We want a selfie drone that people really carry: a small quadcopter that folds into a pocket, opens by hand in seconds and is flown from a phone over WiFi. Buyers are travellers and teenagers, and we plan on 200,000 a year. Folded, with its propellers on and the camera at any angle, it must stay within 155 x 90 x 30 mm. Ready to fly it must weigh under 90 g. It has to stay open in flight, whatever the rotors do.

One charge should give 0.12 h in the air, a little over seven minutes, at an average of 13 W. Our charger takes single 3.7 V lithium packs, so it must run on one, and the owner must be able to swap the pack and a broken propeller without tools. We need 720p video, with a view that can be set by hand from level to at least 25 degrees down. It should hold its height when the pilot lets go of the screen, and show lights so you can tell nose from tail. It flies indoors and on dry, calm days. It will hit walls nose first, and that mustn't break the camera's mounting. If something stops a propeller, the power must cut within half a second.

Parts and assembly together should come to no more than 16 dollars. We're an ordinary toy and gadget firm with a moulding shop, a toolroom, printing and assembly lines. Our regular suppliers cover die casting, stamping, springs, turned and headed parts, rubber, foam, batteries, small motors, circuit boards and packaging.

---

## What 90 g and 13 W allow

At the 90 g limit each rotor lifts 0.22 N. With four 68 mm propellers the disc area is 0.0144 m², so the ideal hover power is √(0.883³ / (2 × 1.2 × 0.0144)) = 4.5 W. Small blades reach about half of ideal, so I allow 8.9 W at the shafts, or 2.2 W each. I estimate 13,500 rpm, which makes the torque 1.6 N mm.

A flight takes 13 W × 0.12 h = 1.56 Wh. A 3.7 V, 500 mAh pouch cell holds 1.85 Wh, weighs 13.5 g and measures 18 x 55 x 7.2 mm. That cell sets the middle of the aircraft.

## Lifting and folding within 30 mm

| Choice | Taken | Alternative | Why it loses |
|---|---|---|---|
| Drive | 7 x 20 mm brushed motor, geared 3:1 | Same motor, direct | 2.7 A in 0.4 ohm wastes 2.9 W per motor: 20 W in all |
| Propeller | 68 mm | 45 mm | 8.9 × 68/45 = 13.4 W before any motor loss |
| Motor type | Brushed, one transistor each | Brushless | Four three-phase drivers work against the 16 dollars |
| Folded arms | Beside the cell | Above the cell | 9.8 bay + 17.6 arm and propeller + 5.8 board and switch = 33 mm before a roof |
| Arm hold | Sprung detent | Friction alone | Needs a lasting squeeze, which plastic loses by creep, and gives no felt end |

So a 22 mm wide spine holds the cell, and two arms fold along each side under a lid with open flanks. The fold axes stand at x ±25.5, y ±51 mm, and each rotor is 43.5 mm from its axis. Front arms turn 102° and rear arms 110°. The rear ones therefore tuck further in, and the two arm tips on a side lie about 2 mm apart. The blades are set nearly along the arms first. Rear arms go in first and come out last.

Open, the arms splay 13.5° toward nose and tail. The blades then pass the lid by just under 2 mm.

## Turning the drive through a right angle

The motor lies along the arm, so the arm is only about 11 mm deep. A 9-tooth pinion drives a 27-tooth crown gear of module 0.3.

- **Need:** 1.6 N mm at the rotor in hover at 90 g.
- **Motor:** 3.7 V at 60,000 rpm gives 0.59 N mm per amp. Through 3:1, hover takes 0.9 A and wastes 0.3 W.
- **Limits at the rotor:** 1.8 N mm lasting and 5 N mm while speeding up.
- **Sum:** 4 × (2.2 + 0.3) = 10 W, which leaves 3 W for gears, brushes and radio.

The 1.46 mm steel shaft runs in two brass bushes with 0.04 mm of play. A head under the lower bush takes the lift, and the crown gear sits 0.05 mm above the same bush. The lower arm therefore sets the depth of the mesh, and the motor cover carries no lift. The cover can then be held by a hook, a fork and a tab under the root screw.

## Holding an arm open

A speeding rotor twists its arm by up to 5 N mm. One blocked at full throttle gives about 3.7 / 0.4 × 0.59 × 3 = 16 N mm until the cut. An acetal disc, keyed to each pivot post, has two spring bows with bumps that ride on a cam of the arm's root cover. I estimate 27 N mm to leave the detent, or 27 / 43.5 = 0.6 N of finger force at the rotor. A tail lug stops the open arm and a fin of the spine stops the folded one.

## Camera, lights and height

The camera barrel turns on two 1.8 mm pins. An O-ring of 1 mm cord on each pin is squeezed into a 0.8 mm gap, and its friction keeps the setting. Ribs stop the barrel at level and at 30°. Two buffers stand 0.15 mm behind it. The pins have 0.1 mm of play each way, so in a hard blow they give 0.05 mm before the buffers take the rest.

Two milky panes in the nose and one in the tail cover 3 mm lamps, red at the tail. The flight board carries an inertial sensor and a barometer, which sits under open-cell foam that keeps out draught and light.

## Making 200,000

| Pieces | Material | Process | What it asks of the shape |
|---|---|---|---|
| Chassis, lid, strip, door, arm and camera shells | ABS | Injection moulding | Walls near 1 mm, draft, few slides |
| Three lenses | PC | Injection moulding | Rim for glue |
| Pivot discs, crown gears | Acetal | Injection moulding | Blended springs; teeth on one face |
| Pinions | PA6 | Injection moulding | Straight teeth |
| Propellers, two hands | PP | Injection moulding | Edges no thinner than 0.35 mm |
| Rotor shafts | Stainless steel 304 | Cold heading, grinding | Head at one end, slim at the other |
| Bushes | Brass C260 | Cold heading | Knurled outside |
| Flight board | FR4 | Etching, reflow | Four layers |
| Barometer foam, tape | Foam | Die cutting | Flat outlines |

One set of arm mouldings serves all four corners, because each root has a wire notch on both sides. Fourteen screws are all 1.4 x 6 mm. Both choices serve the price.

Bought in are the motors, cell, plugs and sockets, power switch, barometer, lamps, O-rings, screws, 720p camera, WiFi board and antenna.

## Wires through the folds

Each motor's AWG 26 pair leaves the arm root on its inner side in a slack loop, then runs to a 4 A plug. The cell feeds the board by AWG 22 leads. The draw is about 7.3 A flat out and 14 A for tenths of a second, against 15 A for the cell and its plug.

All motor current passes a 1 milliohm shunt. A rotor blocked in hover shows as 3 A more than the throttle asks for, and the controller then opens all four switches within 0.2 s. The camera's 60 mm ribbon folds over the video board, so the lid can lie ahead of the nose while it is latched in.

## Assembly and repair

1. Build each arm: shaft, lower bush and crown gear, then motor, cover and root cover.
2. Set the arms on their posts and screw the discs down.
3. Fit the boards, antenna and lamps, and plug in.
4. Stake the strip to the lid, then fit lenses and camera.
5. Latch the ribbon, lower the lid and drive four screws from below.
6. Push on the propellers, then fit the pack and its door.

The door opens with a thumbnail, and the power socket comes 19 mm out of the bay on its lead. Propellers pull off their knurls.

## Check against the brief

| Target | Verdict |
|---|---|
| 200,000 a year | Processes suit it; line rates to be tested |
| Folded within 155 x 90 x 30 mm | Met with the guards off and the blades laid along the arms: 137 x 78 x 27 mm, camera down, over the front blade tips. Nothing locks them there, so whether it stays within the limit in a pocket is to be tested |
| Under 90 g | Met without guards: 77.3 g. With them, to be weighed |
| Opens by hand, stays open | To be tested; estimated hold is five times a speeding rotor's twist, or three times if vibration takes the friction away. The latter leaves no margin over a blocked rotor's 16 N mm, so it needs stiffer bows or a current limit for each motor; the bows' life is open too |
| 0.12 h at 13 W | Not shown: hover is reckoned at 3.7 A × 3.7 V = 13.7 W. In 0.12 h that takes 1.64 of the cell's 1.85 Wh, but weight or gear loss must come down if the measured draw is over 13 W |
| Single 3.7 V pack, swapped without tools | One pack: met. Thumbnail latch and hand-parted plug: to be tested |
| Propeller changed without tools | To be tested; pull-off estimated at 25 N |
| 720p over WiFi | Met by the bought modules |
| View from level to 25° down | Met: 30° |
| Holds height | To be tested |
| Lights front and rear | Met |
| Dry, calm use | Dry use: met, with open cooling slots. Steady flight outdoors: to be tested |
| Nose knock | To be tested; the unguarded propellers reach 25 mm further forward and can meet a flat wall first |
| Power cut within 0.5 s | Set to 0.2 s in hover; to be tested. Missed below a third of full throttle, where a blocked motor draws under 1.2 / 0.4 = 3 A, so the trip level must fall with the throttle |
| 16 dollars | Not costed; served by brushed motors, shared arm tools and one screw |

I don't accept the bare propellers: in hover their tips pass hands and faces at π × 0.068 × 13,500 / 60 = 48 m/s, and the power cut comes only after the first blow. Before release each arm needs a guard round the outer sweep of its blades that clips on by hand once the arm is open, as a fixed one would strike the spine in folding, and the weight, flight time, price and opening in seconds must be shown to hold with all four on. Until then, safe flight near people is missed. Still to be worked out are a clip that grips the arm's tip without covering its cooling slots or pressing in the motor cover's hook, a gap that the blades don't close when a wall pushes the guard in, and a place to carry all four while the arms are folded. The model doesn't have these guards yet.

The trade-offs I accept:

- Full throttle gives about 30 g per rotor, but needs more than the motor's lasting torque, so the controller must hold it to bursts, by a time limit still to be set.
- The 14 A peak leaves the plug little margin. The peak must be measured and, if need be, the throttle's rise slowed.
- The front blade tips stand nearly 7 mm outside the folded lid.
- The posts' 0.2 mm of play over 12.1 mm can let a rotor move 0.2 × 43.5 / 12.1 = 0.7 mm.
- The small gears have little tooth overlap to spare, so the lower bush's height under the motor must be held in moulding, and the shaft's end float in assembly, or the teeth bind.

design.py (build123d, millimetres) builds the pieces and their assembly, and ends with product, the parts list, where each made piece names the folder of its shop programs. Its other words: bodies: what moves as one, the first standing still; joins: how the copies of a body hold; joints: a tree, each at 0 in the pose drawn; holds_by: the pair that keeps a setting, or hand, or load; stops: copies that meet at the end of a range; couples: gears, screws, belts and cables; cables: drawn only; order: each copy with the way it comes from, and how far; show: about six seconds of the product at work; bends: pressed aside as the other moves; yearly: how many are made in a year; spec: the ratings, loads, sizes and flows of such a product; turn: leaves its place by turning; drives: what moves each axis; balances: it walks, flies, swims or balances. Part 1 of 2:

FILE: design.py
"""Foldable pocket selfie quadcopter. The nose points to -y; left and right are the aircraft's own, so left is +x."""

import functools
import math
from bisect import bisect
from itertools import accumulate

from build123d import *


# ---- Mouldings and screws
WALL, RIB = 1.0, 0.95
DRAFT, SKIN_DRAFT, SHUT_DRAFT = 0.6, 1.5, 3  # ribs and bosses, outer faces, steel on steel
GLUE_GAP = 0.05
SCREW_D, SCREW_L, SCREW_HEAD_D, SCREW_HEAD_H = 1.4, 6, 2.7, 1.15  # one tapping screw throughout
PILOT_D, CLEAR_D, BOSS_D, PILOT_EXTRA = 1.1, 1.7, 3.2, 0.7

# ---- Top shell
LID_HALF_W, LID_HALF_L, LID_TOP = 32.2, 66.45, 25.95
LID_BOW, LID_CROWN = 4.4, 3.5  # how far the ends fall back, and the top falls off, toward the sides
LID_FULLNESS, LID_LEAN, LID_EDGE_R = (9, 2.5), 2.2, 2.2  # powers of the side profile, its draft, the side edges
ARCH = [(58.8, -1, 0), (58.0, 15.5, 5), (48, 19.9, 24)]  # side opening: y, z and radius of each corner
CORNER_R = 2.2  # the shell's four lower corners
PANEL_H, RECESS_H = 0.6, 0.3
PANEL = [(12.15, 8.3), (28.3, 20.3), (28.3, 52.4), (21.7, 55.2), (12.15, 63.0)]
RECESS = [(15.5, 8), (24.3, 14), (24.3, 35.8), (15.5, 28.6)]
EYE_X, EYE_Z, EYE_W, EYE_H, EYE_TILT = 22.4, 8.35, 14, 4, 3
TAIL_Z, TAIL_W, TAIL_H = 4.4, 22, 3.2
LENS_PROUD, LENS_PLAY, LENS_RIM, LENS_RIM_T = 0.1, 0.1, 0.8, 1.1
SHELL_PILOT_TOP = 23.8
PANEL_CORE = [(15.5, 12), (27, 21), (27, 45), (17.5, 45), (15.5, 40)]  # thins the wall behind each panel
SHELL_WINDOWS = [(-18, 13, 34), (20, 15, 18.5)]  # under the strip: y, width, length

# ---- Centre strip and power button
STRIP_HALF_W, STRIP_NOSE_Z, STRIP_TAIL_Z, STRIP_END_R = 12.2, 1.1, 7.5, 8
BUTTON_Y, BUTTON_D, BUTTON_SLIT, NECK_W, NECK_END_Y = 21, 12.6, 0.5, 5.4, 13
STEM_D, STEM_GAP = 2, 0.1
PEGS = [(x, y) for x in (-4.5, 4.5) for y in (-41, 5, 41)]
PEG_D, PEG_HOLE_D, PEG_PAD_D, PEG_PAD_Z, PEG_HEAD_D, PEG_HEAD_H = 1.6, 1.8, 4, 23.8, 2.8, 0.6

# ---- Chassis
FLOOR_GAP, LOBE_Y, LOBE_NECK_X, LOBE_STEP_Y = 0.25, 44, 19, 58.4
SPINE_HALF_W, SPINE_HALF_L, SPINE_TOP = 11, 45, 19.5
AIR_NOTCH_L, AIR_NOTCH_Z = 20, 12.5  # lets the rotors' wash through to the video board
BAY_HALF_L, BAY_HALF_W, BAY_TOP, DOOR_GAP = 38, 9.9, 8.8, 0.15
DECK_Z = BAY_TOP + WALL
TOWERS = [(x, y) for x in (-13, 13) for y in (-44, 44)]
TOWER_D, TOWER_BORE_D, TOWER_SEAT_Z, TOWER_SPIGOT = 5.4, 3.4, 15, 1
LIP_X, LIP_H = (12, 27), 2.8  # locates the shell's ends
CELL_W, CELL_L, CELL_T, CELL_BOARD_L = 18, 55, 7.2, 3  # pouch cell 721855, and the protection board across its end
CELL_Y, CELL_PLAY = -32, 1  # the pack's front end, and the room between it and the ribs at its rear
CELL_END_Y = CELL_Y + CELL_L + CELL_BOARD_L
LATCH_W, LATCH_T, LATCH_TOP, LATCH_GAP, LATCH_BARB = 15.6, 1.1, 7.6, 1.6, 0.6
BARB_RISE = 0.35  # the barbs dip as the latch bends, so their holding faces rise toward the tip
LATCH_BOW_W, LATCH_BOW_Z = 8, 4  # the latch is narrow where it bends
NAIL_W, NAIL_L, NAIL_LIP_W, NAIL_LIP_L = 11, 3.4, 8, 1  # a thumbnail goes into the notch, presses the latch and pulls on its lip
TONGUE_W, TONGUE_L, TONGUE_T = 8, 2.2, 1.2

# ---- Arm folds
PIVOT_X, PIVOT_Y, ARM_Z, SPLAY = 25.5, 51, 7, 13.5
FRONT_FOLD, REAR_FOLD = 102, 110
FRONT_STOW, REAR_STOW = 15, 4  # how far the blades stand off their folded arms, so that they pass each other
POST_D, POST_PLAY, POST_CORE_D, SEAT_D, SEAT_H = 4.2, 0.2, 2.2, 9, 0.2
KEY_H, KEY_FLAT, KEY_PLAY, LEAD_IN = 1.2, 1.4, 0.06, 0.3  # two flats on the post's top
LUG_L, LUG_W, STOP_T, STOP_L, STOP_TOP = 9, 3, 1.7, 3.8, 5  # the open arm's tail lug meets a block on the screw tower
FIN_T, FIN_L = 1.6, 12  # the folded arm meets a fin of the spine
DISC_D, DISC_HUB_D, DISC_GAP = 11, 5.8, 0.25
CUP_D, CUP_H, CUP_PLAY = 5.2, 2.2, 0.4  # a ring of the shell steadies each post by the cup of its disc
BOW_W, BOW_T, BOW_Z, SPOKE_W = 1, 0.8, 0.6, 1.2  # the disc's rim is two spring bows, each held by a spoke at both ends
SPOKE_RIM_R, SPOKE_HUB_R, BUMP_FOOT_R = 1.3, 0.6, 1.5  # blends of the spokes and bumps
BUMP_R, CAM_SPAN = 0.8, (3.7, 5.15)  # a bump under the middle of each bow rides on a face cam of the root cover
CAM_H, CAM_RAMP, CAM_TAIL, DETENT_PRELOAD = 0.5, 30, 11, 0.22  # lift on a lobe, slopes of its ramp and of the ramp's tail, lift at the ramp's foot

# ---- Arm, about its pivot: x runs outward, z = 0 is the seam between its halves
ARM_L, TIP_S, TIP_R, ROOT_R = 43.5, 44.1, 6.6, 5.5
LOWER_ROWS = [(0, ROOT_R, 5.8, 1.6), (5, ROOT_R, 5.8, 1.6), (14, 5.2, 5.1, 3.6), (28, 5.2, 5.3, 3.6), (TIP_S, TIP_R, 5.5, 3.4)]  # x, half width, depth, corner
UPPER_ROWS = [(0, ROOT_R, 5.0, 3.8), (5, ROOT_R, 5.0, 3.8), (14, 5.2, 5.0, 4.2), (28, 5.2, 4.9, 4.2), (TIP_S, TIP_R, 5.1, 4.4)]
ROOT_DEPTH, TIP_DEPTH, TIP_HEIGHT = LOWER_ROWS[0][2], LOWER_ROWS[-1][2], UPPER_ROWS[-1][2]
SEAM_S, SEAM_GAP, SEAM_LEAN = 16.7, 0.2, 2.2
PAD_R, PAD_S, PAD_HALF_W, PAD_TOP = 5.3, 8, 4.2, 6.3
ARM_SCREW_S, ARM_SCREW_Z, COUNTERBORE_D = 14, 3.7, 3.0
TAB_Z, TAB_W = 1.7, 3.8  # the motor cover's tab under the screw
SLEEVE_D, WIRE_NOTCH_ANGLE, WIRE_NOTCH_W, WIRE_NOTCH_H = 6, 137, 3, 1.2
VENT_S, VENT_PITCH, VENT_COUNT, VENT_W = 19.8, 2.65, 6, 1.25
VENT_SPAN_UPPER, VENT_SPAN_LOWER = (0.7, 3.9), (0.7, 3.0)
GILL_S, GILL_END_ANGLE, GILL_W, GILL_INNER, GILL_Z = (39.5, 42.6), 48, 1.35, 3.5, 2.0  # slots round the gear
COVER_WALL, SADDLE_T, SADDLE_S, ROOT_RIB_S, RIB_TOP = 1.15, 1.1, 23.8, 5.5, -1.5
FORK_S, FORK_T, FORK_HALF_W, FORK_L, FORK_PLAY, GEAR_GAP_W = 35.8, 1.6, 4.7, 1.8, 0.1, 4.8  # the cover's fork straddles the motor between two saddles
HOOK_W, HOOK_T, HOOK_R, HOOK_BARB, HOOK_NOSE = 1.6, 1.0, 5.47, 0.35, 0.7  # the cover's hook, concentric with the tip's wall
HOOK_Z, HOOK_ROOT_Z, HOOK_SLIT, HOOK_PLAY = -2.4, 2.6, 0.6, 0.1

# ---- Rotor drive
MOTOR_D, MOTOR_L, MOTOR_FACE_S, MOTOR_GRIP = 7, 20, 37.9, 0.09  # coreless 720 can, pinched from the sides by its saddles
MOTOR_ROTOR_D, MOTOR_SHAFT_D, MOTOR_SHAFT_L, MOTOR_KNURL_D, MOTOR_KNURL_Z = 3.5, 1, 3.5, 1.08, (0.9, 2.5)
MODULE, PINION_TEETH, CROWN_TEETH, PRESSURE_ANGLE, SHIFT, BACKLASH = 0.3, 9, 27, 20, 0.3, 0.1
RATIO = CROWN_TEETH / PINION_TEETH
PINION_S, PINION_W, PINION_BORE, CROWN_BITE, PROPELLER_BITE = 38.5, 2.2, 0.99, 0.06, 0.03
CROWN_R, CROWN_TIP_Z, CROWN_ROOT_Z, CROWN_WEB, CROWN_HUB_D = (4.0, 4.7), -1.17, -1.9, 0.85, 3.2
BUSH_BORE, BUSH_D, BUSH_L, BUSH_BOSS_D, BUSH_CHAMFER, BUSH_SEAT_D, BUSH_SEAT_L = 1.5, 3.6, 1.5, 5.8, 0.15, 3.55, 1.35
LOWER_BUSH_Z, UPPER_BUSH_Z = WALL - TIP_DEPTH, TIP_HEIGHT - WALL - BUSH_L
END_FLOAT = 0.05  # the crown gear is pressed down onto a feeler, so that the lower bush lies between it and the shaft's head
CROWN_HUB_Z = (LOWER_BUSH_Z + BUSH_L + END_FLOAT, UPPER_BUSH_Z - 0.2)
SHAFT_HEAD_D, SHAFT_HEAD_H, SHAFT_HEAD_PLAY = 2.2, 0.5, 0.7
SHAFT_D, KNURL_Z, SHAFT_Z = 1.46, (-2, 2), (LOWER_BUSH_Z - SHAFT_HEAD_H, 10.8)
STUB_D, STUB_KNURL_D, STUB_KNURL_Z = 1.3, 1.38, (6.6, 10)  # the propeller's seat, slim enough to pass the crown gear and the bushes

# ---- Propeller, in the arm's heights
PROP_R, BLADE_Z, BLADE_T, BLADE_EDGE_T, BLADE_CAMBER = 33.8, 9.8, 0.9, 0.35, 0.02
BLADE_ROOT_ANGLE, BLADE_TIP_ANGLE, BLADE_TWIST_IN = 23, 16, 4  # at the widest chord, and at the tip
BLADE_LEAD, BLADE_TRAIL, BLADE_WIDEST_R, BLADE_NECK_R, BLADE_CORNER_R = 3.1, 6.3, 7.5, 3.4, 1.3
HUB_D, HUB_Z, DIMPLE_D, DIMPLE_H = 3.6, (5.6, 12.1), 1.1, 0.3

# ---- Camera, about its tilt axis
CAMERA_Y, CAMERA_Z, TILT = -62.5, 9.2, 30
BARREL_R, BARREL_HALF_W, CHIN_Z, CHIN_R, CAMERA_SPLIT = 5.2, 4.45, -4.9, 1.2, 1
SNOUT_R, SNOUT_L, SNOUT_CHAMFER, CAMERA_LENS_D = 4.3, 6.9, 0.25, 6.5
SENSOR_W, SENSOR_Y, RIBBON_W = 6.6, (-1, 2), 5  # the ribbon widens to 12.5 at its contacts
HEEL_W, BUFFER_X, BUFFER_T, BUFFER_L, BUFFER_GAP = 4.8, 3.55, 1.2, 2.6, 0.15  # two buffers behind the barrel take a knock on the lens
PIN_D, PIN_L, PIN_PLAY, CRADLE_X, CRADLE_HALF_L = 1.8, 2.3, 0.2, (5.25, 6.55), 2
RING_CORD = 1  # an O-ring on each pin is squeezed against the cradle, and holds the tilt
WINDOW_HALF_W, WINDOW_TOP, WINDOW_R = 4.7, 14.7, 1.5
WINDOW_SILL = CAMERA_Z - (SNOUT_L - SNOUT_CHAMFER) * math.sin(math.radians(TILT)) - SNOUT_R * math.cos(math.radians(TILT)) - 0.1  # clears the tilted lens

# ---- Electrics
BOARD_HALF_W, BOARD_Y, BOARD_Z, BOARD_T, BOARD_CORNER_R = 9.4, (-12, 56), 15.6, 0.8, 1.5
BOARD_TOP = BOARD_Z + BOARD_T
BOARD_SCREWS, BOARD_LEDGES_Y, BOARD_RIB_Y = [(6.2, 6), (-6.2, 32.5)], (-8, BUTTON_Y), 52
SWITCH_W, SWITCH_BODY_H, SWITCH_H, SWITCH_TRAVEL = 6, 3.5, 5, 0.25  # tactile switch 6 x 6 x 5
BAROMETER_AT, BAROMETER_SIZE = (-6.4, 8.5), (2.5, 2, 0.95)  # BMP280
FOAM_W, FOAM_H, FOAM_T, PAD_CORNER_R = 5.6, 4, 4, 0.6
SOCKET_L, SOCKET_H, SOCKET_SIDE, PLUG_PITCH = 4.5, 1.55, 0.45, 1.2  # Pico-EZmate 78171, for the lamps and the video link
MOTOR_PLUG_W, MOTOR_SOCKET_H, MOTOR_PITCH = 4.3, 2.3, 2  # the motors' heavier plugs
MOTOR_SOCKETS = [(6.3, -8.8, 0), (-6.3, -8.8, 0), (6.3, 52.8, 180), (-6.3, 52.8, 180)]  # x, y, turn; at 0 the wires leave toward the nose
LAMP_SOCKETS, LINK_SOCKET = [(0, 1.2, 0), (0, 52.8, 180)], (0, -8.8, 0)
POWER_W, POWER_T, POWER_PITCH, POWER_PLUG_L, POWER_NOSE_L, POWER_SOCKET_L = 6, 3.6, 2.2, 3.4, 3.7, 8  # A30 plug on the pack, and its socket on a loose lead
POWER_Y = 42.5  # where that lead is soldered through the flight board
VIDEO_W, VIDEO_L, VIDEO_Y, TAPE_W, TAPE_L, TAPE_T = 18, 30, -29, 12, 18, 2
VIDEO_Z = DECK_Z + TAPE_T
ANTENNA_D, ANTENNA_L, ANTENNA_Y, ANTENNA_Z = 4, 20, -49, 7
WHIP_D, WHIP_BEND_R, WHIP_AHEAD, WHIP_DROP, WHIP_UP = 0.6, 2, 12, 4, 7  # the whip ducks under the right eye lamp
LAMP_D, LAMP_FLANGE_D, LAMP_LEADS, LAMP_PITCH = 3, 3.8, 4, 2.5  # LED 3
LAMPS = [(14, -56.6, EYE_Z, -45), (-14, -56.6, EYE_Z, -135), (0, 57.2, TAIL_Z, 90)]  # x, y, z, heading
MOTOR_WIRE_D, LINK_WIRE_D, LAMP_WIRE_D, POWER_WIRE_D = 0.9, 0.6, 0.5, 1.6  # AWG 26, 30, 32, and 22 in silicone

# name, heading of the open arm, the way it folds, how far, the way its rotor turns, the blades' angle off fore and aft
ARMS = [
    ("front left", -SPLAY, 1, FRONT_FOLD, -1, -2),
    ("front right", 180 + SPLAY, -1, FRONT_FOLD, 1, 3),
    ("rear left", SPLAY, -1, REAR_FOLD, 1, 0),
    ("rear right", 180 - SPLAY, 1, REAR_FOLD, -1, 1),
]
POST_TOP = ARM_Z + PAD_TOP + DISC_GAP
DISC_H = KEY_H + WALL


def tan(degrees):
    return math.tan(math.radians(degrees))


def polar(radius, degrees):
    return radius * math.cos(math.radians(degrees)), radius * math.sin(math.radians(degrees))


def pivot(heading):
    x, y = polar(1, heading)
    return math.copysign(PIVOT_X, x), math.copysign(PIVOT_Y, y)


def disc_turn(heading, way):
    """Each post's key sets its disc at that end of the cam's lobes from which its arm folds across them."""
    return heading + way * FRONT_FOLD / 2


def peg(x, y, root, tip, d, draft=DRAFT):
    """A round boss or core pin from height root to height tip, d across at its tip and drafted."""
    stand = Plane((x, y, root), x_dir=(1, 0, 0), z_dir=(0, 0, tip - root))
    return Solid.make_cone(d / 2 + abs(tip - root) * tan(draft), d / 2, abs(tip - root), stand)


def rib(x, y, root, tip, width, length, draft=DRAFT):
    """A rib or core from height root to height tip, width x length at its tip and drafted."""
    more = 2 * abs(tip - root) * tan(draft)
    ends = [Wire.make_rect(width + m, length + m, Plane.XY.offset(z)).moved(Pos(x, y)) for z, m in ((root, more), (tip, 0))]
    return Solid.make_loft(ends, ruled=True)


def rod(start, way, d, length):
    return Solid.make_cylinder(d / 2, length, Plane(start, z_dir=way))


# ---------------------------------------------------------------- the body's skin
def lid_section(x, out):
    """The side profile of the shell at x, moved outward by out."""
    along, up = LID_FULLNESS

    def spot(turn, at_x):
        share = (at_x / LID_HALF_W) ** 2
        z = (LID_TOP - LID_CROWN * share) * math.sin(turn) ** (2 / up)
        return Vector(at_x, (LID_HALF_L - LID_BOW * share - z * tan(LID_LEAN)) * abs(math.cos(turn)) ** (2 / along), z)

    turns = [math.pi / 4 * (1 - math.cos(math.pi * k / 600)) for k in range(601)]
    fine = [spot(t, 0) for t in turns]
    run = [0, *accumulate((b - a).length for a, b in zip(fine, fine[1:]))]
    half = []
    for k in range(16):
        i = bisect(run, run[-1] * k / 16) - 1
        normal = (spot(turns[i], x + 1) - spot(turns[i], x - 1)).cross(spot(turns[i + 1], x) - spot(turns[i], x)).normalized()
        flat = Vector(0, -normal.Y, -normal.Z * bool(k))
        half.append(spot(turns[i], x) + flat * (out / flat.dot(flat)))
    share = (x / LID_HALF_W) ** 2
    summit = Vector(x, 0, LID_TOP - LID_CROWN * share + out * math.hypot(1, 2 * LID_CROWN * x / LID_HALF_W**2))
    points = [*half, summit, *(Vector(x, -p.Y, p.Z) for p in reversed(half))]
    ways = [Vector(0, -tan(LID_LEAN), way) * (half[1].Z - half[0].Z) for way in (1, -1)]
    crown = Edge.make_spline(points, ways, parameters=list(range(len(points))), scale=False)
    return Wire([crown, Edge.make_line(points[-1], points[0])])


@functools.cache
def crown(out):
    """All that lies under the shell's top face moved outward by out; wider than the shell."""
    return Solid.make_loft([lid_section(k * (LID_HALF_W + 2) / 2, out) for k in range(-2, 3)])


@functools.cache
def lid(out):
    """The crown with its drafted sides and rounded side edges."""
    half_w = LID_HALF_W + out
    with BuildPart() as body:
        with BuildSketch(Plane.XZ):
            Polygon((-half_w, 0), (half_w, 0), (half_w - 30 * tan(DRAFT), 30), (30 * tan(DRAFT) - half_w, 30), align=None)
        extrude(amount=2 * LID_HALF_L, both=True)
        add(crown(out), mode=Mode.INTERSECT)
        fillet([e for e in body.edges() if e.bounding_box().max.Z > 1], LID_EDGE_R + out)
    return body.part


@functools.cache
def side_opening():
    """The arch in both sides through which the arms fold."""
    corners = [*((y, z) for y, z, _ in ARCH), *((-y, z) for y, z, _ in reversed(ARCH))]
    with BuildPart() as arch:
        with BuildSketch(Plane.YZ) as outline:
            Polygon(*corners, align=None)
            for y, _, radius in ARCH[1:]:
                fillet([v for v in outline.vertices() if abs(abs(v.X) - y) < 0.01], radius)
        extrude(amount=2 * LID_HALF_W, both=True)
    return arch.part


@functools.cache
def corner_rounds():
    """What is taken off the shell's lower corners, as seen from the nose."""
    edge = LID_HALF_W + 0.05
    with BuildPart() as rounds:
        with BuildSketch(Plane.XZ):
            with BuildLine():
                foot, head = (edge - CORNER_R * 0.8, 0), (edge, CORNER_R * 0.8)
                Polyline(foot, (edge + 1, 0), head)
                RadiusArc(head, foot, CORNER_R)
            make_face()
            mirror(about=Plane.YZ)
        extrude(amount=2 * LID_HALF_L, both=True)
    return rounds.part


@functools.cache
def camera_window():
    with BuildPart() as window:
        with BuildSketch(Plane.XZ.offset(-CAMERA_Y - 3)) as outline:
            with Locations((0, WINDOW_SILL)):
                Rectangle(2 * WINDOW_HALF_W, WINDOW_TOP - WINDOW_SILL, align=(Align.CENTER, Align.MIN))
            fillet(outline.vertices().group_by(Axis.Y)[0], WINDOW_R)
        extrude(amount=30)
    return window.part


@functools.cache
def eye_window(side, more=0.0):
    """The almond of an eye, run through the nose."""
    half_w, half_h = EYE_W / 2 + more, EYE_H / 2 + more
    end_r = 0.72 * EYE_H / 2 + more
    flank_r = ((half_w - end_r) ** 2 + half_h**2 - end_r**2) / (2 * (half_h - end_r))
    turn = math.degrees(math.asin((half_w - end_r) / (flank_r - end_r)))
    x, z = polar(end_r, 90 - turn)
    x += half_w - end_r
    with BuildPart() as window:
        with BuildSketch(Plane.XZ.offset(LOBE_STEP_Y - 1)):
            with BuildLine(Plane.XY * Location((side * EYE_X, EYE_Z), side * EYE_TILT)):
                for way in (1, -1):
                    ThreePointArc((way * x, way * z), (0, way * half_h), (-way * x, way * z))
                    ThreePointArc((way * x, -z), (way * half_w, 0), (way * x, z))
            make_face()
        extrude(amount=30)
    return window.part


@functools.cache
def tail_window(more=0.0):
    with BuildPart() as window:
        with BuildSketch(Plane.XZ.offset(-LOBE_STEP_Y)):
            with Locations((0, TAIL_Z)):
                SlotOverall(TAIL_W + 2 * more, TAIL_H + 2 * more)
        extrude(amount=-30)
    return window.part


@functools.cache
def four_times(corners):
    """An outline in plan, run up through the shell in each of its four quarters."""
    with BuildPart() as prisms:
        with BuildSketch(Plane.XY.offset(ARM_Z)):
            Polygon(*corners, align=None)
            mirror(about=Plane.XZ)
            mirror(about=Plane.YZ)
        extrude(amount=LID_TOP)
    return prisms.part


def panel_cores(more=0.0):
    return four_times(tuple(PANEL_CORE)) & crown(RECESS_H - WALL + more)


def make_top_shell():
    panels = (four_times(tuple(PANEL)) & crown(PANEL_H)) - (four_times(tuple(RECESS)) - crown(RECESS_H))
    with BuildPart() as fittings:
        add([peg(x, y, LID_TOP, TOWER_SEAT_Z + WALL, BOSS_D) for x, y in TOWERS])
        add([peg(x, y, LID_TOP, PEG_PAD_Z, PEG_PAD_D) for x, y in PEGS])
        for side in (-1, 1):
            add(rib(side * sum(CRADLE_X) / 2, CAMERA_Y + CRADLE_HALF_L - 3, LID_TOP, CAMERA_Z + GLUE_GAP, CRADLE_X[1] - CRADLE_X[0] - 0.1, 6))
        add(rod((-10, CAMERA_Y, CAMERA_Z), (1, 0, 0), PIN_D + PIN_PLAY, 20), mode=Mode.SUBTRACT)
        mouth = POST_TOP + DISC_H + 0.4
        for x, y in (pivot(arm[1]) for arm in ARMS):
            add(peg(x, y, LID_TOP, mouth, CUP_D + CUP_PLAY + 2.2))
            add([peg(x, y, mouth, LID_TOP, CUP_D + CUP_PLAY - 0.15), peg(x, y, mouth, mouth + 0.4, CUP_D + CUP_PLAY - 0.1, 35)], mode=Mode.SUBTRACT)
        add(crown(-WALL / 2), mode=Mode.INTERSECT)
    with BuildPart() as shell:
        add(lid(0))
        add(panels)
        add(lid(-WALL), mode=Mode.SUBTRACT)
        add(panel_cores(), mode=Mode.SUBTRACT)
        add(side_opening(), mode=Mode.SUBTRACT)
        add(corner_rounds(), mode=Mode.SUBTRACT)
        add([camera_window(), eye_window(1), eye_window(-1), tail_window()], mode=Mode.SUBTRACT)
        add(fittings.part)
        with BuildSketch(Plane.XY.offset(PEG_PAD_Z - 1)):
            for y, width, length in SHELL_WINDOWS:
                with Locations((0, y)):
                    RectangleRounded(width, length, 2)
            with Locations(*PEGS):
                Circle(PEG_HOLE_D / 2)
        extrude(amount=LID_TOP, mode=Mode.SUBTRACT)
        add([peg(x, y, TOWER_SEAT_Z, SHELL_PILOT_TOP, PILOT_D - 0.1) for x, y in TOWERS], mode=Mode.SUBTRACT)
    return shell.part


@functools.cache
def strip_bounds():
    """The strip's width and its two rounded ends."""
    high = LID_TOP + 3
    with BuildPart() as bounds:
        for end_z, way in ((STRIP_NOSE_Z, 1), (STRIP_TAIL_Z, -1)):
            low_w, high_w = (STRIP_HALF_W - z * tan(DRAFT) for z in (end_z, high))
            with BuildSketch(Plane.XZ) as outline:
                Polygon((-low_w, end_z), (low_w, end_z), (high_w, high), (-high_w, high), align=None)
                fillet(outline.vertices().group_by(Axis.Y)[0], STRIP_END_R)
            extrude(amount=way * (LID_HALF_L + 20))
    return bounds.part


@functools.cache
def button_slit():
    with BuildPart() as slit:
        with BuildSketch(Plane.XY.offset(LID_TOP - 2)):
            for less, mode in ((0, Mode.ADD), (2 * BUTTON_SLIT, Mode.SUBTRACT)):
                with Locations((0, BUTTON_Y)):
                    Circle((BUTTON_D - less) / 2, mode=mode)
                    Rectangle(NECK_W - less, BUTTON_Y - NECK_END_Y + less, align=(Align.CENTER, Align.MAX), mode=mode)
        extrude(amount=5)
    return slit.part


def make_centre_strip(staked=True):
    """The power button is a tab of the strip. Its six pegs are heat staked under the shell, and its two ends solvent bonded"""
    spare = 0 if staked else PEG_HEAD_H * (PEG_HEAD_D / PEG_D) ** 2
    with BuildPart() as studs:
        add([peg(x, y, LID_TOP + 2, PEG_PAD_Z - spare, PEG_D - 2 * spare * tan(DRAFT)) for x, y in PEGS])
        add(peg(0, BUTTON_Y, LID_TOP + 2, BOARD_TOP + SWITCH_H + STEM_GAP, STEM_D))
        add(crown(WALL / 2), mode=Mode.INTERSECT)
    with BuildPart() as strip:
        add(strip_bounds())
        add(crown(GLUE_GAP + WALL), mode=Mode.INTERSECT)
        add(crown(GLUE_GAP), mode=Mode.SUBTRACT)
        add([camera_window(), button_slit()], mode=Mode.SUBTRACT)
        add(studs.part)
        if staked:
            with BuildSketch(Plane.XY.offset(PEG_PAD_Z)):
                with Locations(*PEGS):
                    Circle(PEG_HEAD_D / 2)
            extrude(amount=-PEG_HEAD_H)
    return strip.part


def lens(window):
    """A pane that fills its window, with a rim that is glued to the inside of the shell."""
    with BuildPart() as pane:
        add(window(-LENS_PLAY) & crown(LENS_PROUD))
        add(window(LENS_RIM) & crown(-WALL - GLUE_GAP))
        add(crown(-WALL - GLUE_GAP - LENS_RIM_T), mode=Mode.SUBTRACT)
    return pane.part


def make_left_eye_lens():
    return lens(functools.partial(eye_window, 1))


def make_right_eye_lens():
    with BuildPart() as pane:
        mirror(make_left_eye_lens(), about=Plane.YZ)
    return pane.part


def make_tail_lens():
    return lens(tail_window)


# ---------------------------------------------------------------- chassis and door
def floor_end(x):
    """How far the chassis floor reaches toward nose or tail at x."""
    return LID_HALF_L - LID_BOW * (x / LID_HALF_W) ** 2 - WALL - FLOOR_GAP


@functools.cache
def bay_room():
    """The cell's bay, open downward, with the rebate for its door."""
    with BuildPart() as room:
        with BuildSketch(Plane.XZ):
            top_w = BAY_HALF_W - BAY_TOP * tan(DRAFT)
            Polygon((-BAY_HALF_W, 0), (BAY_HALF_W, 0), (top_w, BAY_TOP), (-top_w, BAY_TOP), align=None)
        extrude(amount=BAY_HALF_L, both=True)
        add(rib(0, 0, WALL, BAY_TOP, 40, 2 * (BAY_HALF_L - (BAY_TOP - WALL) * tan(SHUT_DRAFT)), SHUT_DRAFT), mode=Mode.INTERSECT)
        with BuildSketch():
            Rectangle(2 * SPINE_HALF_W + 2, 2 * BAY_HALF_L)
        extrude(amount=WALL + 0.1)
    return room.part


def chassis_cores():
    """Counterbores of the four shell screws, and the hollows under the pivot posts."""
    hollow_top = POST_TOP + KEY_H + WALL - SCREW_L - PILOT_EXTRA - WALL
    return [*(peg(x, y, 0, TOWER_SEAT_Z, TOWER_BORE_D) for x, y in TOWERS), *(peg(*pivot(arm[1]), 0, hollow_top, POST_CORE_D) for arm in ARMS)]


def make_chassis():
    corner_x = LID_HALF_W - WALL - 2 * FLOOR_GAP
    deck_l = 2 * (BAY_HALF_L - (BAY_TOP - WALL) * tan(SHUT_DRAFT))
    with BuildPart() as chassis:
        # floor: a lobe at each end of the spine
        with BuildSketch() as floor:
            with BuildLine():
                side = [(SPINE_HALF_W, 0), (SPINE_HALF_W, BAY_HALF_L + 0.5), (LOBE_NECK_X, LOBE_Y), (LID_HALF_W, LOBE_Y), (LID_HALF_W, LOBE_STEP_Y), (corner_x, LOBE_STEP_Y), (corner_x, floor_end(corner_x))]
                Polyline(*((-x, y) for x, y in reversed(side)), *side)
                ThreePointArc(side[-1], (0, floor_end(0)), (-corner_x, floor_end(corner_x)))
            make_face()
            fillet([v for v in floor.vertices() if abs(v.Y - LOBE_Y) < 0.01 or v.Y > LOBE_STEP_Y + 1], 1.5)
            mirror(about=Plane.XZ)
        extrude(amount=WALL)
        with BuildSketch(Plane.XY.offset(WALL)):
            for side in (-1, 1):
                with BuildLine():
                    spots = [side * x for x in (LIP_X[0], sum(LIP_X) / 2, LIP_X[1])]
                    outer, inner = (ThreePointArc(*((x, floor_end(x) - back) for x in spots)) for back in (0.1, 0.1 + WALL))
                    Line(outer @ 0, inner @ 0)
                    Line(outer @ 1, inner @ 1)
                make_face()
            mirror(about=Plane.XZ)
        extrude(amount=LIP_H - WALL)
        # spine: two walls and the deck over the cell
        top_x = SPINE_HALF_W - SPINE_TOP * tan(DRAFT) - WALL / 2
        add([rib(side * top_x, 0, WALL / 2, SPINE_TOP, WALL, 2 * SPINE_HALF_L) for side in (-1, 1)])
        with BuildSketch(Plane.XY.offset(BAY_TOP)):
            Rectangle(2 * top_x, deck_l)
        extrude(amount=WALL)
        add(rib(0, VIDEO_Y + 2, SPINE_TOP, AIR_NOTCH_Z, 2 * SPINE_HALF_W + 2, AIR_NOTCH_L, SHUT_DRAFT), mode=Mode.SUBTRACT)
        fin_y = arm_row(SADDLE_S, -1)[0] + (DECK_Z - ARM_Z) * tan(DRAFT) + FIN_L / 2 + 0.01
        add([rib(SADDLE_S, way * fin_y, WALL, DECK_Z, FIN_T, FIN_L).moved(Location((*pivot(heading), 0), heading + way * fold)) for _, heading, way, fold, _, _ in ARMS])
        add(bay_room(), mode=Mode.SUBTRACT)
        for y in (CELL_Y - CELL_PLAY / 2 - RIB / 2, CELL_END_Y + CELL_PLAY + RIB / 2):
            add([rib(side * (BAY_HALF_W - 2), y, BAY_TOP, 3, 5, RIB) for side in (-1, 1)])
        with BuildSketch():
            with Locations((0, -BAY_HALF_L)):
                RectangleRounded(NAIL_W, 2 * NAIL_L, 1)
        extrude(amount=WALL, mode=Mode.SUBTRACT)
        # towers of the shell screws
        seat_top = TOWER_SEAT_Z + WALL
        add([peg(x, y, WALL / 2, seat_top + TOWER_SPIGOT, TOWER_D) for x, y in TOWERS])
        add([peg(x, y, seat_top + TOWER_SPIGOT, seat_top, BOSS_D + 0.25, 8) for x, y in TOWERS], mode=Mode.SUBTRACT)
        add([rod((x, y, TOWER_SEAT_Z), (0, 0, 1), CLEAR_D, WALL) for x, y in TOWERS], mode=Mode.SUBTRACT)
        # pivot posts, and the stop blocks of the open arms
        stop_y = LUG_W / 2 + (STOP_TOP - ARM_Z + ROOT_DEPTH) * tan(DRAFT) + STOP_L / 2 + 0.01
        for _, heading, way, _, _, _ in ARMS:
            x, y = pivot(heading)
            key_top = POST_TOP + KEY_H
            add([peg(x, y, WALL, WALL + SEAT_H, SEAT_D), peg(x, y, WALL, key_top, POST_D - (key_top - WALL) * 2 * tan(DRAFT))])
            add([rib(side * (KEY_FLAT + 1), 0, key_top, POST_TOP, 2, POST_D).moved(Location((x, y, 0), disc_turn(heading, way))) for side in (-1, 1)], mode=Mode.SUBTRACT)
            add(peg(x, y, key_top, key_top + WALL - SCREW_L - PILOT_EXTRA, PILOT_D - 0.1), mode=Mode.SUBTRACT)
            block = rib(STOP_T / 2 - LUG_L, way * stop_y, WALL, STOP_TOP, STOP_T, STOP_L) + rib(-LUG_L - 1.2, way * (stop_y + 0.4), WALL, STOP_TOP, STOP_L, 2.6)
            add(block.moved(Location((x, y, 0), heading)))
        add(chassis_cores(), mode=Mode.SUBTRACT)
        # camera cradle, and the ribs that stop its chin at level and at full tilt
        add([rib(side * sum(CRADLE_X) / 2, CAMERA_Y, WALL, CAMERA_Z, CRADLE_X[1] - CRADLE_X[0], 2 * CRADLE_HALF_L) for side in (-1, 1)])
        add(rod((-10, CAMERA_Y, CAMERA_Z), (1, 0, 0), PIN_D + PIN_PLAY, 20), mode=Mode.SUBTRACT)
        add(rib(0, CAMERA_Y + 3.3, WALL, CAMERA_Z + CHIN_Z - 0.01, HEEL_W, RIB))
        add(rib(0, CAMERA_Y - 0.1, WALL, CAMERA_Z + CHIN_Z, 6, 1.4) - camera_body().moved(Pos(0, CAMERA_Y, CAMERA_Z - 0.01) * Rot(TILT, 0, 0)))
        # buffers behind the camera, tied together and strutted to the spine; the antenna lies in a notch of each strut
        buffer_top, buffer_end = CAMERA_Z + 1, CAMERA_Y + BARREL_R + BUFFER_GAP + BUFFER_L
        add(rib(0, buffer_end - 0.6, WALL, CAMERA_Z - 1.2, 2 * BUFFER_X, RIB))
        for side in (-1, 1):
            foot, head = Vector(side * BUFFER_X, buffer_end - 0.4), Vector(side * top_x, 0.6 - SPINE_HALF_L)
            along, length = Plane(foot, x_dir=head - foot, z_dir=(0, 0, 1)), (head - foot).length
            notch = rib(length * (ANTENNA_Y - foot.Y) / (head.Y - foot.Y), 0, buffer_top + 1, ANTENNA_Z - 1, ANTENNA_D + 2, 2 * BUFFER_T)
            add([rib(foot.X, buffer_end - BUFFER_L / 2, WALL, buffer_top, BUFFER_T, BUFFER_L), along * (rib(length / 2, 0, WALL, buffer_top, length, BUFFER_T) - notch)])
        add(rod((-ANTENNA_L / 2, ANTENNA_Y, ANTENNA_Z), (1, 0, 0), ANTENNA_D + GLUE_GAP, ANTENNA_L), mode=Mode.SUBTRACT)
        # saddles of the lamps
        for x, y, z, heading in LAMPS:
            saddle = rib(1.9, 0, WALL, z - 0.2, 1.2, LAMP_D + 2 * RIB) - rod((0, 0, z), (1, 0, 0), LAMP_D + GLUE_GAP, 4)
            add(saddle.moved(Location((x, y, 0), heading)))
        # seats of the two boards
        add([peg(x, y, DECK_Z, BOARD_Z, BOSS_D) for x, y in BOARD_SCREWS])
        add([peg(x, y, BOARD_Z, BOARD_TOP - SCREW_L - PILOT_EXTRA, PILOT_D - 0.1) for x, y in BOARD_SCREWS], mode=Mode.SUBTRACT)
        add([rib(side * (BOARD_HALF_W - 0.1), y, DECK_Z, BOARD_Z, 2, RIB) for side in (-1, 1) for y in BOARD_LEDGES_Y])
        add([rib(side * (BOARD_HALF_W - 0.6), BOARD_RIB_Y, WALL, BOARD_Z, RIB, 4) for side in (-1, 1)])
        add(rib(0, VIDEO_Y - VIDEO_L / 2 + 1, WALL, VIDEO_Z, 10, RIB))
        add(rib(0, VIDEO_Y + VIDEO_L / 2 + 0.8, DECK_Z, VIDEO_Z + BOARD_T, 10, RIB))
    return chassis.part


LATCH_Y = DOOR_GAP - BAY_HALF_L  # the latch's outer face


def latch_gap(width):
    """The room between the two legs of the door's latch."""
    low, top = LATCH_Y + LATCH_T, LATCH_TOP - LATCH_T
    lean = top * tan(DRAFT)
    with BuildPart() as gap:
        with BuildSketch(Plane.YZ) as outline:
            Polygon((low, 0), (low + LATCH_GAP, 0), (low + LATCH_GAP - lean, top), (low + lean, top), align=None)
            fillet(outline.vertices().group_by(Axis.Y)[-1], 0.6)
        extrude(amount=width / 2, both=True)
    return gap.part


def make_battery_door():
    """A tongue holds the rear end, a U-shaped spring latch the front: it has a barb on each side of the nail's notch, and a lip between them"""
    half_l, latch_l, lean = BAY_HALF_L - DOOR_GAP, 2 * LATCH_T + LATCH_GAP, LATCH_TOP * tan(DRAFT)
    barb_y = -BAY_HALF_L - LATCH_BARB
    with BuildPart() as door:
        with BuildSketch():
            RectangleRounded(2 * SPINE_HALF_W, 2 * half_l, 0.5)
            with Locations((0, LATCH_Y)):
                Rectangle(LATCH_W + 2.2, 2 * (LATCH_T + LATCH_GAP), mode=Mode.SUBTRACT)
        extrude(amount=WALL)
        with BuildPart() as latch:
            add(rib(0, LATCH_Y + latch_l / 2, 0, LATCH_TOP, LATCH_W, latch_l - 2 * lean))
            fillet(latch.edges().group_by(Axis.Z)[-1].filter_by(Axis.X), 1.5)
            add(latch_gap(2 * LATCH_W), mode=Mode.SUBTRACT)
            add([rib(side * (LATCH_W + LATCH_BOW_W) / 2, LATCH_Y, LATCH_TOP + 1, LATCH_BOW_Z, LATCH_W, 3 * latch_l) for side in (-1, 1)], mode=Mode.SUBTRACT)
        with BuildSketch(Plane.YZ):
            Polygon((barb_y, WALL + BARB_RISE), (-BAY_HALF_L, WALL), (LATCH_Y + 0.3, WALL), (LATCH_Y + 0.3, LATCH_BOW_Z - 0.2), (barb_y, WALL + BARB_RISE + 0.5), align=None)
        barbs = extrude(amount=LATCH_W / 2 - 0.2, both=True, mode=Mode.PRIVATE)
        add(barbs - Solid.make_box(NAIL_W, 10, 10, Plane((-NAIL_W / 2, LATCH_Y - 5, 0))))
        with BuildSketch():
            with Locations((0, LATCH_Y + (0.6 - NAIL_LIP_L) / 2)):
                RectangleRounded(NAIL_LIP_W, NAIL_LIP_L + 0.6, 0.4)
        extrude(amount=WALL)
        with BuildSketch(Plane.XY.offset(WALL)):
            with Locations((0, half_l)):
                RectangleRounded(TONGUE_W, 2 * TONGUE_L, 0.8)
            with GridLocations(2 * (BAY_HALF_W - 0.2) - TONGUE_T, 2 * half_l - 8.8, 2, 2):
                Rectangle(TONGUE_T, 3)
        extrude(amount=TONGUE_T)
    return door.part


# ---------------------------------------------------------------- arm
def arm_section(x, half_w, high, radius, side, whole=True):
    """One half of the arm across its length: drafted flanks, round shoulders and a flat top."""
    lean = math.radians(SKIN_DRAFT)
    centre_z = high - radius
    centre_y = half_w - centre_z * math.tan(lean) - radius / math.cos(lean)
    at = lambda way, turn: (x, way * (centre_y + radius * math.cos(turn)), side * (centre_z + radius * math.sin(turn)))
    shoulder = lambda way: [at(way, turn) for turn in (lean, math.pi / 4, math.pi / 2)]
    near, far = shoulder(1), shoulder(-1)[::-1]
    edges = [Edge.make_line((x, half_w, 0), near[0]), Edge.make_three_point_arc(*near)]
    if whole:
        edges += [Edge.make_line(near[2], far[0]), Edge.make_three_point_arc(*far), Edge.make_line(far[2], (x, -half_w, 0))]
    else:
        edges += [Edge.make_line(near[2], (x, 0, side * high)), Edge.make_line((x, 0, side * high), (x, 0, 0))]
    return Wire([*edges, Edge.make_line(edges[-1] @ 1, (x, half_w, 0))])


def arm_row(x, side):
    """Half width, height and corner radius at x, eased from row to row."""
    rows = UPPER_ROWS if side > 0 else LOWER_ROWS
    k = min(bisect([row[0] for row in rows], x), len(rows) - 1)
    t = (x - rows[k - 1][0]) / (rows[k][0] - rows[k - 1][0])
    return [a + (b - a) * t * t * (3 - 2 * t) for a, b in zip(rows[k - 1][1:], rows[k][1:])]


@functools.cache
def arm_body(side, wall=0.0):
    """The upper (1) or lower (-1) half of the arm as one solid, or the room that a wall leaves in it."""
    sizes = lambda x: [size - wall for size in arm_row(x, side)]
    with BuildPart() as body:
        add(Solid.make_loft([arm_section(x, *sizes(x), side) for x in (TIP_S * k / 18 for k in range(19))]))
        for x, turn in ((0, 1), (TIP_S, -1)):
            add(Solid.revolve(Face(arm_section(x, *sizes(x), side, whole=False)), 180, Axis((x, 0, 0), (0, 0, turn))))
    return body.part


def gill(side, z=GILL_Z, width=GILL_W):
    """A slot with round ends over the shoulder of the arm's tip, across +y."""
    with BuildPart() as slot:
        with BuildSketch(Plane.XZ.offset(-GILL_INNER + 1)):
            with Locations((0, side * (z + 4))):
                SlotOverall(8, width + 0.02, rotation=90)
        extrude(amount=-6)
        with BuildSketch():
            with Locations((0, GILL_INNER + 4)):
                SlotOverall(8, width, rotation=90)
        extrude(amount=side * 8, mode=Mode.INTERSECT)
    return slot.part


@functools.cache
def arm_vents(side):
    inner, outer = VENT_SPAN_UPPER if side > 0 else VENT_SPAN_LOWER
    with BuildPart() as vents:
        with BuildSketch(Plane.XY.offset(side * 1.5)):
            with Locations((VENT_S + (VENT_COUNT - 1) * VENT_PITCH / 2, 0)), GridLocations(VENT_PITCH, inner + outer, VENT_COUNT, 2):
                SlotOverall(outer - inner, VENT_W, rotation=90)
        extrude(amount=side * 5)
        slot = gill(side)
        with Locations(*(Location((x, 0, 0), turn) for x in GILL_S for turn in (0, 180)), *(Location((TIP_S, 0, 0), way * GILL_END_ANGLE - 90) for way in (-1, 1))):
            add(slot)
    return vents.part


@functools.cache
def outboard(gap):
    """All that lies outboard of the cross seam's face, which is gap from the seam's middle and leans away from it."""
    foot, head = SEAM_S + gap, SEAM_S + gap + math.copysign(10 * tan(SEAM_LEAN), gap)
    with BuildPart() as beyond:
        with BuildSketch(Plane.XZ):
            Polygon((foot, 0), (2 * ARM_L, 0), (2 * ARM_L, 10), (head, 10), align=None)
        extrude(amount=20, both=True)
    return beyond.part


def wire_notches(side):
    """The wires leave by the notch on the inner side; the arm serves left and right"""
    return [rib(ROOT_R - 0.4, 0, 0, side * WIRE_NOTCH_H, 3, WIRE_NOTCH_W, 10).moved(Rot(0, 0, way * WIRE_NOTCH_ANGLE)) for way in (-1, 1)]


def motor_room():
    """The can's seat: round, with a flat on each side that grips it."""
    with BuildPart() as room:
        with BuildSketch(Plane.YZ.offset(MOTOR_FACE_S - MOTOR_L - 0.15)):
            Circle(MOTOR_D / 2)
            Rectangle(MOTOR_D - MOTOR_GRIP, MOTOR_D, mode=Mode.INTERSECT)
        extrude(amount=MOTOR_L + 0.2)
    return room.part


def sleeve_bore():
    mouth = peg(0, 0, -ROOT_DEPTH - LEAD_IN, LEAD_IN - ROOT_DEPTH, POST_D + POST_PLAY - 0.05, 45)
    return peg(0, 0, -ROOT_DEPTH, PAD_TOP, POST_D + POST_PLAY - 2 * (ROOT_DEPTH + PAD_TOP) * tan(DRAFT)) + mouth


def hook_window():
    return rib(TIP_S + TIP_R, 0, -TIP_DEPTH - 1, HOOK_Z + HOOK_PLAY, 2 * WALL + 1.6, HOOK_W + 0.4, SHUT_DRAFT)


def bush_seat(z, way):
    """The pocket of a bush, from its floor at z, with a lead-in."""
    mouth = z + way * BUSH_SEAT_L
    return rod((ARM_L, 0, z), (0, 0, way), BUSH_SEAT_D, BUSH_L) + peg(ARM_L, 0, mouth, mouth - way * 0.3, BUSH_SEAT_D, 35)


def make_lower_arm():
    deep, slot, face_stop = -ROOT_DEPTH, (FORK_T + FORK_PLAY) / 2, MOTOR_FACE_S + WALL + 0.1
    with BuildPart() as fittings:
        add([rib(x, 0, deep, 0, SADDLE_T, 2 * TIP_R) for x in (SADDLE_S, FORK_S - slot - SADDLE_T / 2)])
        add(rib((FORK_S + slot + face_stop) / 2, 0, deep, 0, face_stop - FORK_S - slot, 2 * TIP_R))
        add(rib(face_stop, 0, 0, deep, 2 * (face_stop - MOTOR_FACE_S), GEAR_GAP_W), mode=Mode.SUBTRACT)
        add([rib(x, 0, deep, RIB_TOP, SADDLE_T, 2 * TIP_R) for x in (ROOT_RIB_S, MOTOR_FACE_S - MOTOR_L - 0.2 - SADDLE_T / 2)])
        add([peg(ARM_L, 0, deep, LOWER_BUSH_Z + BUSH_SEAT_L, BUSH_BOSS_D), rib(SEAM_S / 2, 0, deep, RIB_TOP, ARM_SCREW_S - 3, WALL)])
        add(peg(0, 0, deep, deep + 2 * WALL, 2 * ROOT_R))
        add(motor_room(), mode=Mode.SUBTRACT)
        add(arm_body(-1, WALL / 2), mode=Mode.INTERSECT)
    with BuildPart() as arm:
        add(arm_body(-1))
        add([arm_body(-1, WALL), arm_vents(-1), hook_window(), *wire_notches(-1)], mode=Mode.SUBTRACT)
        add(fittings.part)
        add([rib(-LUG_L / 2, 0, 0, deep, LUG_L, LUG_W) - arm_body(-1, WALL / 2), rib(-ROOT_R / 2 - 1, 0, deep + WALL, 0, ROOT_R - 2.6, LUG_W - 0.2)])
        add([peg(0, 0, deep + WALL / 2, PAD_TOP, SLEEVE_D), peg(ARM_SCREW_S, 0, WALL / 2 - arm_row(ARM_SCREW_S, -1)[1], TAB_Z, BOSS_D)])
        add([sleeve_bore(), bush_seat(LOWER_BUSH_Z, 1), rod((ARM_L, 0, deep), (0, 0, 1), SHAFT_HEAD_D + SHAFT_HEAD_PLAY, 2 * WALL)], mode=Mode.SUBTRACT)
        add(peg(ARM_SCREW_S, 0, TAB_Z, ARM_SCREW_Z - SCREW_L - PILOT_EXTRA, PILOT_D - 0.1), mode=Mode.SUBTRACT)
    return arm.part


HOOK_S = TIP_S + HOOK_R  # the outer face of the motor cover's hook


def hook_relief():
    """The notch in the cover's tip that leaves the hook free to bend."""
    return rib(HOOK_S + 1, 0, HOOK_Z, HOOK_ROOT_Z, 2 * HOOK_T + 2.4, HOOK_W + 2 * HOOK_SLIT)


def make_motor_cover():
    high, jaw = TIP_HEIGHT + 1, (MOTOR_D - MOTOR_GRIP) / 2
    with BuildPart() as fittings:
        add([rib(SADDLE_S, 0, high, 0, SADDLE_T, 2 * TIP_R), rib(FORK_S, 0, high, 0, FORK_T, 2 * TIP_R)])
        add(rib(SEAM_S + 0.5, 0, high, TAB_Z, 1.4, 2 * TIP_R))
        add([peg(ARM_L, 0, high, UPPER_BUSH_Z + BUSH_L - BUSH_SEAT_L, BUSH_BOSS_D), rib(HOOK_S, 0, high, HOOK_ROOT_Z, 2 * HOOK_T + 1, HOOK_W + 0.02)])
        add(motor_room(), mode=Mode.SUBTRACT)
        add(arm_body(1, WALL / 2), mode=Mode.INTERSECT)
    with BuildPart() as cover:
        add(arm_body(1))
        add([arm_body(1, COVER_WALL), arm_vents(1)], mode=Mode.SUBTRACT)
        add(fittings.part)
        add(outboard(SEAM_GAP / 2), mode=Mode.INTERSECT)
        add(hook_relief(), mode=Mode.SUBTRACT)
        with BuildSketch(Plane.XY.offset(TAB_Z)):
            with Locations((ARM_SCREW_S, 0)):
                Circle(TAB_W / 2)
                Rectangle(SEAM_S + 0.8 - ARM_SCREW_S, TAB_W, align=(Align.MIN, Align.CENTER))
                Circle(CLEAR_D / 2, mode=Mode.SUBTRACT)
        extrude(amount=WALL)
        with BuildPart():
            with BuildSketch(Plane.XZ):
                back, barb, end, root, blend = HOOK_S - HOOK_T, HOOK_S + HOOK_BARB, HOOK_Z - HOOK_NOSE, HOOK_ROOT_Z, 0.25
                Polygon((HOOK_S, root - blend), (HOOK_S + blend, root), (back - 0.06 - blend, root), (back - 0.06, root - blend), (back, HOOK_Z), (back + 0.2, end),
                        (HOOK_S - 0.1, end), (barb, HOOK_Z - 0.1), (barb, HOOK_Z), (HOOK_S, HOOK_Z), align=None)
            revolve(axis=Axis((TIP_S, 0, 0), (0, 0, 1)))
            with Locations((HOOK_S, 0)):
                Box(6, HOOK_W, 20, mode=Mode.INTERSECT)
        with BuildPart() as prongs:
            with BuildSketch():
                with Locations((FORK_S, 0)), GridLocations(0, FORK_HALF_W + jaw, 1, 2):
                    Rectangle(FORK_T, FORK_HALF_W - jaw)
            extrude(amount=-FORK_L)
            chamfer(prongs.edges().group_by(Axis.Z)[0], 0.3)
        add([bush_seat(UPPER_BUSH_Z + BUSH_L, -1), rod((ARM_L, 0, UPPER_BUSH_Z), (0, 0, 1), BUSH_BORE + 0.5, high)], mode=Mode.SUBTRACT)
    return cover.part


@functools.cache
def root_pad(wall=0.0):
    """The raised seat of the pivot disc, or the room under it."""
    with BuildPart() as pad:
        with BuildSketch(Plane.XY.offset(2)) as outline:
            with BuildLine():
                near, far = polar(PAD_R - wall, 82), (PAD_S - wall, PAD_HALF_W - wall)
                ThreePointArc(near, (wall - PAD_R, 0), (near[0], -near[1]))
                Polyline((near[0], -near[1]), (far[0], -far[1]), far, near)
            make_face()
            fillet(outline.vertices().group_by(Axis.X)[-1], 1.8 - wall)
        extrude(amount=PAD_TOP - 1.35 * wall - 2, taper=1)
    return pad.part


def counterbore():
    return peg(ARM_SCREW_S, 0, PAD_TOP, ARM_SCREW_Z, COUNTERBORE_D)

def cam_lobe():
    """One lobe of the face cam. A bump stands at the foot of one ramp while the arm is open, and at the foot of the other once a front arm
    is folded; a rear arm goes on down that ramp's tail to its stop"""
    flank = lambda angle, z: (z - DETENT_PRELOAD - BUMP_R + BUMP_R / math.cos(math.radians(angle))) / tan(angle)
    knee = DETENT_PRELOAD + BUMP_R * (1 - math.cos(math.radians((CAM_RAMP + CAM_TAIL) / 2)) / math.cos(math.radians((CAM_RAMP - CAM_TAIL) / 2)))
    profile = [(flank(CAM_TAIL, 0), 0), (flank(CAM_RAMP, knee), knee), (flank(CAM_RAMP, CAM_H), CAM_H), (DISC_D, CAM_H), (DISC_D, 0)]
    with BuildPart() as lobe:
        with BuildSketch(Plane.XY.offset(PAD_TOP)):
            Circle(CAM_SPAN[1])
            Circle(CAM_SPAN[0], mode=Mode.SUBTRACT)
        extrude(amount=CAM_H)
        for end in (-1, 1):
            with BuildSketch(Plane.YZ.rotated((0, 0, end * FRONT_FOLD / 2))):
                Polygon(*((-end * along, PAD_TOP + z) for along, z in profile[::end]), align=None)
            extrude(amount=DISC_D, both=True, mode=Mode.INTERSECT)
    return lobe.part


def make_root_cover():
    with BuildPart() as cover:
        add([arm_body(1), root_pad()])
        add([arm_body(1, WALL), root_pad(WALL), *wire_notches(1)], mode=Mode.SUBTRACT)
        add(peg(ARM_SCREW_S, 0, PAD_TOP, TAB_Z + WALL, COUNTERBORE_D + 2 * RIB) & arm_body(1, WALL / 2))
        add([outboard(-SEAM_GAP / 2), counterbore()], mode=Mode.SUBTRACT)
        add([rod((ARM_SCREW_S, 0, 0), (0, 0, 1), CLEAR_D, PAD_TOP), rod((0, 0, 0), (0, 0, 1), SLEEVE_D + 0.2, PAD_TOP)], mode=Mode.SUBTRACT)
        lobe = cam_lobe()
        with PolarLocations(0, 2):
            add(lobe)
    return cover.part


def make_pivot_disc():
    """Keyed to the post. Its screw draws the two bumps down on the root cover's cam, and so bends the bows"""
    key_r, top, tip = POST_D / 2 - (POST_TOP - WALL) * tan(DRAFT) + KEY_PLAY, DISC_H, -DISC_GAP
    with BuildPart() as disc:
        with BuildSketch(Plane.YZ) as profile:
            with BuildLine():
                y, rise = polar(BUMP_R, -50)
                flank_z = tip + BUMP_R + rise
                base = y + (BOW_Z - flank_z) / tan(40)
                half = [(y, flank_z), (base, BOW_Z), (DISC_D, BOW_Z), (DISC_D, BOW_Z + BOW_T)]
                Polyline(*half, *((-along, z) for along, z in reversed(half)))
                ThreePointArc((-y, flank_z), (0, tip), (y, flank_z))
            make_face()
            fillet([v for v in profile.vertices() if abs(abs(v.X) - base) < 0.01], BUMP_FOOT_R)
        extrude(amount=DISC_D, both=True)
        with BuildSketch() as rim:
            Circle(DISC_D / 2)
            Circle(DISC_D / 2 - BOW_W, mode=Mode.SUBTRACT)
            Rectangle(SPOKE_W, DISC_D - BOW_W)
            fillet([v for v in rim.vertices() if abs(abs(v.X) - SPOKE_W / 2) < 0.01], SPOKE_RIM_R)
            Circle(DISC_HUB_D / 2, mode=Mode.SUBTRACT)
        extrude(amount=top, both=True, mode=Mode.INTERSECT)
        with BuildSketch():
            Circle(DISC_HUB_D / 2)
        extrude(amount=top)
        fillet([e for e in disc.edges().filter_by(Axis.Z) if 0 < abs(e.center().X) < SPOKE_W and abs(e.center().Y) < DISC_HUB_D / 2], SPOKE_HUB_R)
        add(peg(0, 0, top, top + CUP_H, CUP_D - 0.05))
        add(peg(0, 0, top + CUP_H, top, SCREW_HEAD_D + 0.3), mode=Mode.SUBTRACT)
        with BuildSketch():
            Circle(key_r)
            Rectangle(2 * (KEY_FLAT + KEY_PLAY), POST_D, mode=Mode.INTERSECT)
        extrude(amount=KEY_H, mode=Mode.SUBTRACT)
        chamfer(disc.faces().filter_by(Plane.XY).sort_by(Axis.Z)[0].inner_wires()[0].edges(), LEAD_IN)
        Hole(CLEAR_D / 2)
    return disc.part


# ---------------------------------------------------------------- rotor drive
PINION_PITCH_R = MODULE * PINION_TEETH / 2
PINION_BASE_R = PINION_PITCH_R * math.cos(math.radians(PRESSURE_ANGLE))


def half_tooth(radius):
    """Half the angle that a pinion tooth takes at this radius, in radians."""
    involute = lambda r: math.tan(angle := math.acos(min(PINION_BASE_R / r, 1))) - angle
    return (math.pi / 2 + 2 * SHIFT * tan(PRESSURE_ANGLE)) / PINION_TEETH + involute(PINION_PITCH_R) - involute(radius)


def make_pinion():
    root_r, tip_r = PINION_PITCH_R + (SHIFT - 1.2) * MODULE, PINION_PITCH_R + (SHIFT + 1) * MODULE
    flank = lambda radius, way: polar(radius, way * math.degrees(half_tooth(radius)))
    with BuildSketch() as tooth:
        with BuildLine():
            for way in (-1, 1):
                Polyline((root_r - 0.2, 0), flank(root_r - 0.1, way), flank(PINION_BASE_R, way))
                ThreePointArc(*(flank(r, way) for r in (PINION_BASE_R, (PINION_BASE_R + tip_r) / 2, tip_r)))
            Line(flank(tip_r, -1), flank(tip_r, 1))
        make_face()
    with BuildPart() as pinion:
        with BuildSketch():
            Circle(root_r)
            with PolarLocations(0, PINION_TEETH):
                add(tooth.sketch)
            Circle(PINION_BORE / 2, mode=Mode.SUBTRACT)
        extrude(amount=PINION_W)
        chamfer(pinion.edges().filter_by(GeomType.CIRCLE).filter_by(lambda e: e.radius < MOTOR_SHAFT_D / 2), 0.12)
    return pinion.part


def crown_gap(radius):
    """The gap between two crown teeth at this radius: the rack that rolls on the pinion there."""
    rolling = radius / RATIO
    slope = math.tan(math.acos(PINION_BASE_R / rolling))
    half = lambda z: max(rolling * half_tooth(rolling) + BACKLASH / 2 + (rolling + z) * slope, BACKLASH / 2)
    low, high = CROWN_ROOT_Z, CROWN_TIP_Z + 0.01
    return Wire.make_polygon([(radius, -half(low), low), (radius, half(low), low), (radius, half(high), high), (radius, -half(high), high)])


def make_crown_gear():
    inner, outer = CROWN_R
    bore, hub, back = (SHAFT_D - CROWN_BITE) / 2, CROWN_HUB_D / 2, CROWN_ROOT_Z - CROWN_WEB
    (foot, head), nose = CROWN_HUB_Z, hub - 0.3
    with BuildPart() as gear:
        with BuildSketch(Plane.XZ):
            Polygon((bore, foot + 0.3), (bore + 0.2, foot), (nose, foot), (hub, back), (outer, back), (outer, CROWN_TIP_Z), (inner, CROWN_TIP_Z), (inner, CROWN_ROOT_Z - 0.02), (hub + 0.05, CROWN_ROOT_Z - 0.02),
                    (hub, head - 0.3), (nose, head), (bore + 0.2, head), (bore, head - 0.3), align=None)
        revolve(axis=Axis.Z)
        gap = Solid.make_loft([crown_gap(inner - 0.05), crown_gap(outer + 0.01)], ruled=True)
        with PolarLocations(0, CROWN_TEETH, start_angle=180):
            add(gap, mode=Mode.SUBTRACT)
    return gear.part


def shaft_profile(journal_d=SHAFT_D):
    journal, head, (foot, tip) = journal_d / 2, SHAFT_HEAD_D / 2, SHAFT_Z
    return [(0, foot), (head - 0.15, foot), (head, foot + 0.15), (head, LOWER_BUSH_Z), (journal, LOWER_BUSH_Z), (journal, HUB_Z[0]),
            (STUB_KNURL_D / 2, STUB_KNURL_Z[0]), (STUB_KNURL_D / 2, STUB_KNURL_Z[1]), (STUB_D / 2, tip - 0.4), (STUB_D / 2 - 0.15, tip), (0, tip)]


def make_rotor_shaft():
    """Its head takes the lift against the lower bush. Two knurled bands carry the crown gear and the propeller; head and journals run greased."""
    with BuildPart() as shaft:
        with BuildSketch(Plane.XZ):
            Polygon(*shaft_profile(), align=None)
        revolve(axis=Axis.Z)
    return shaft.part
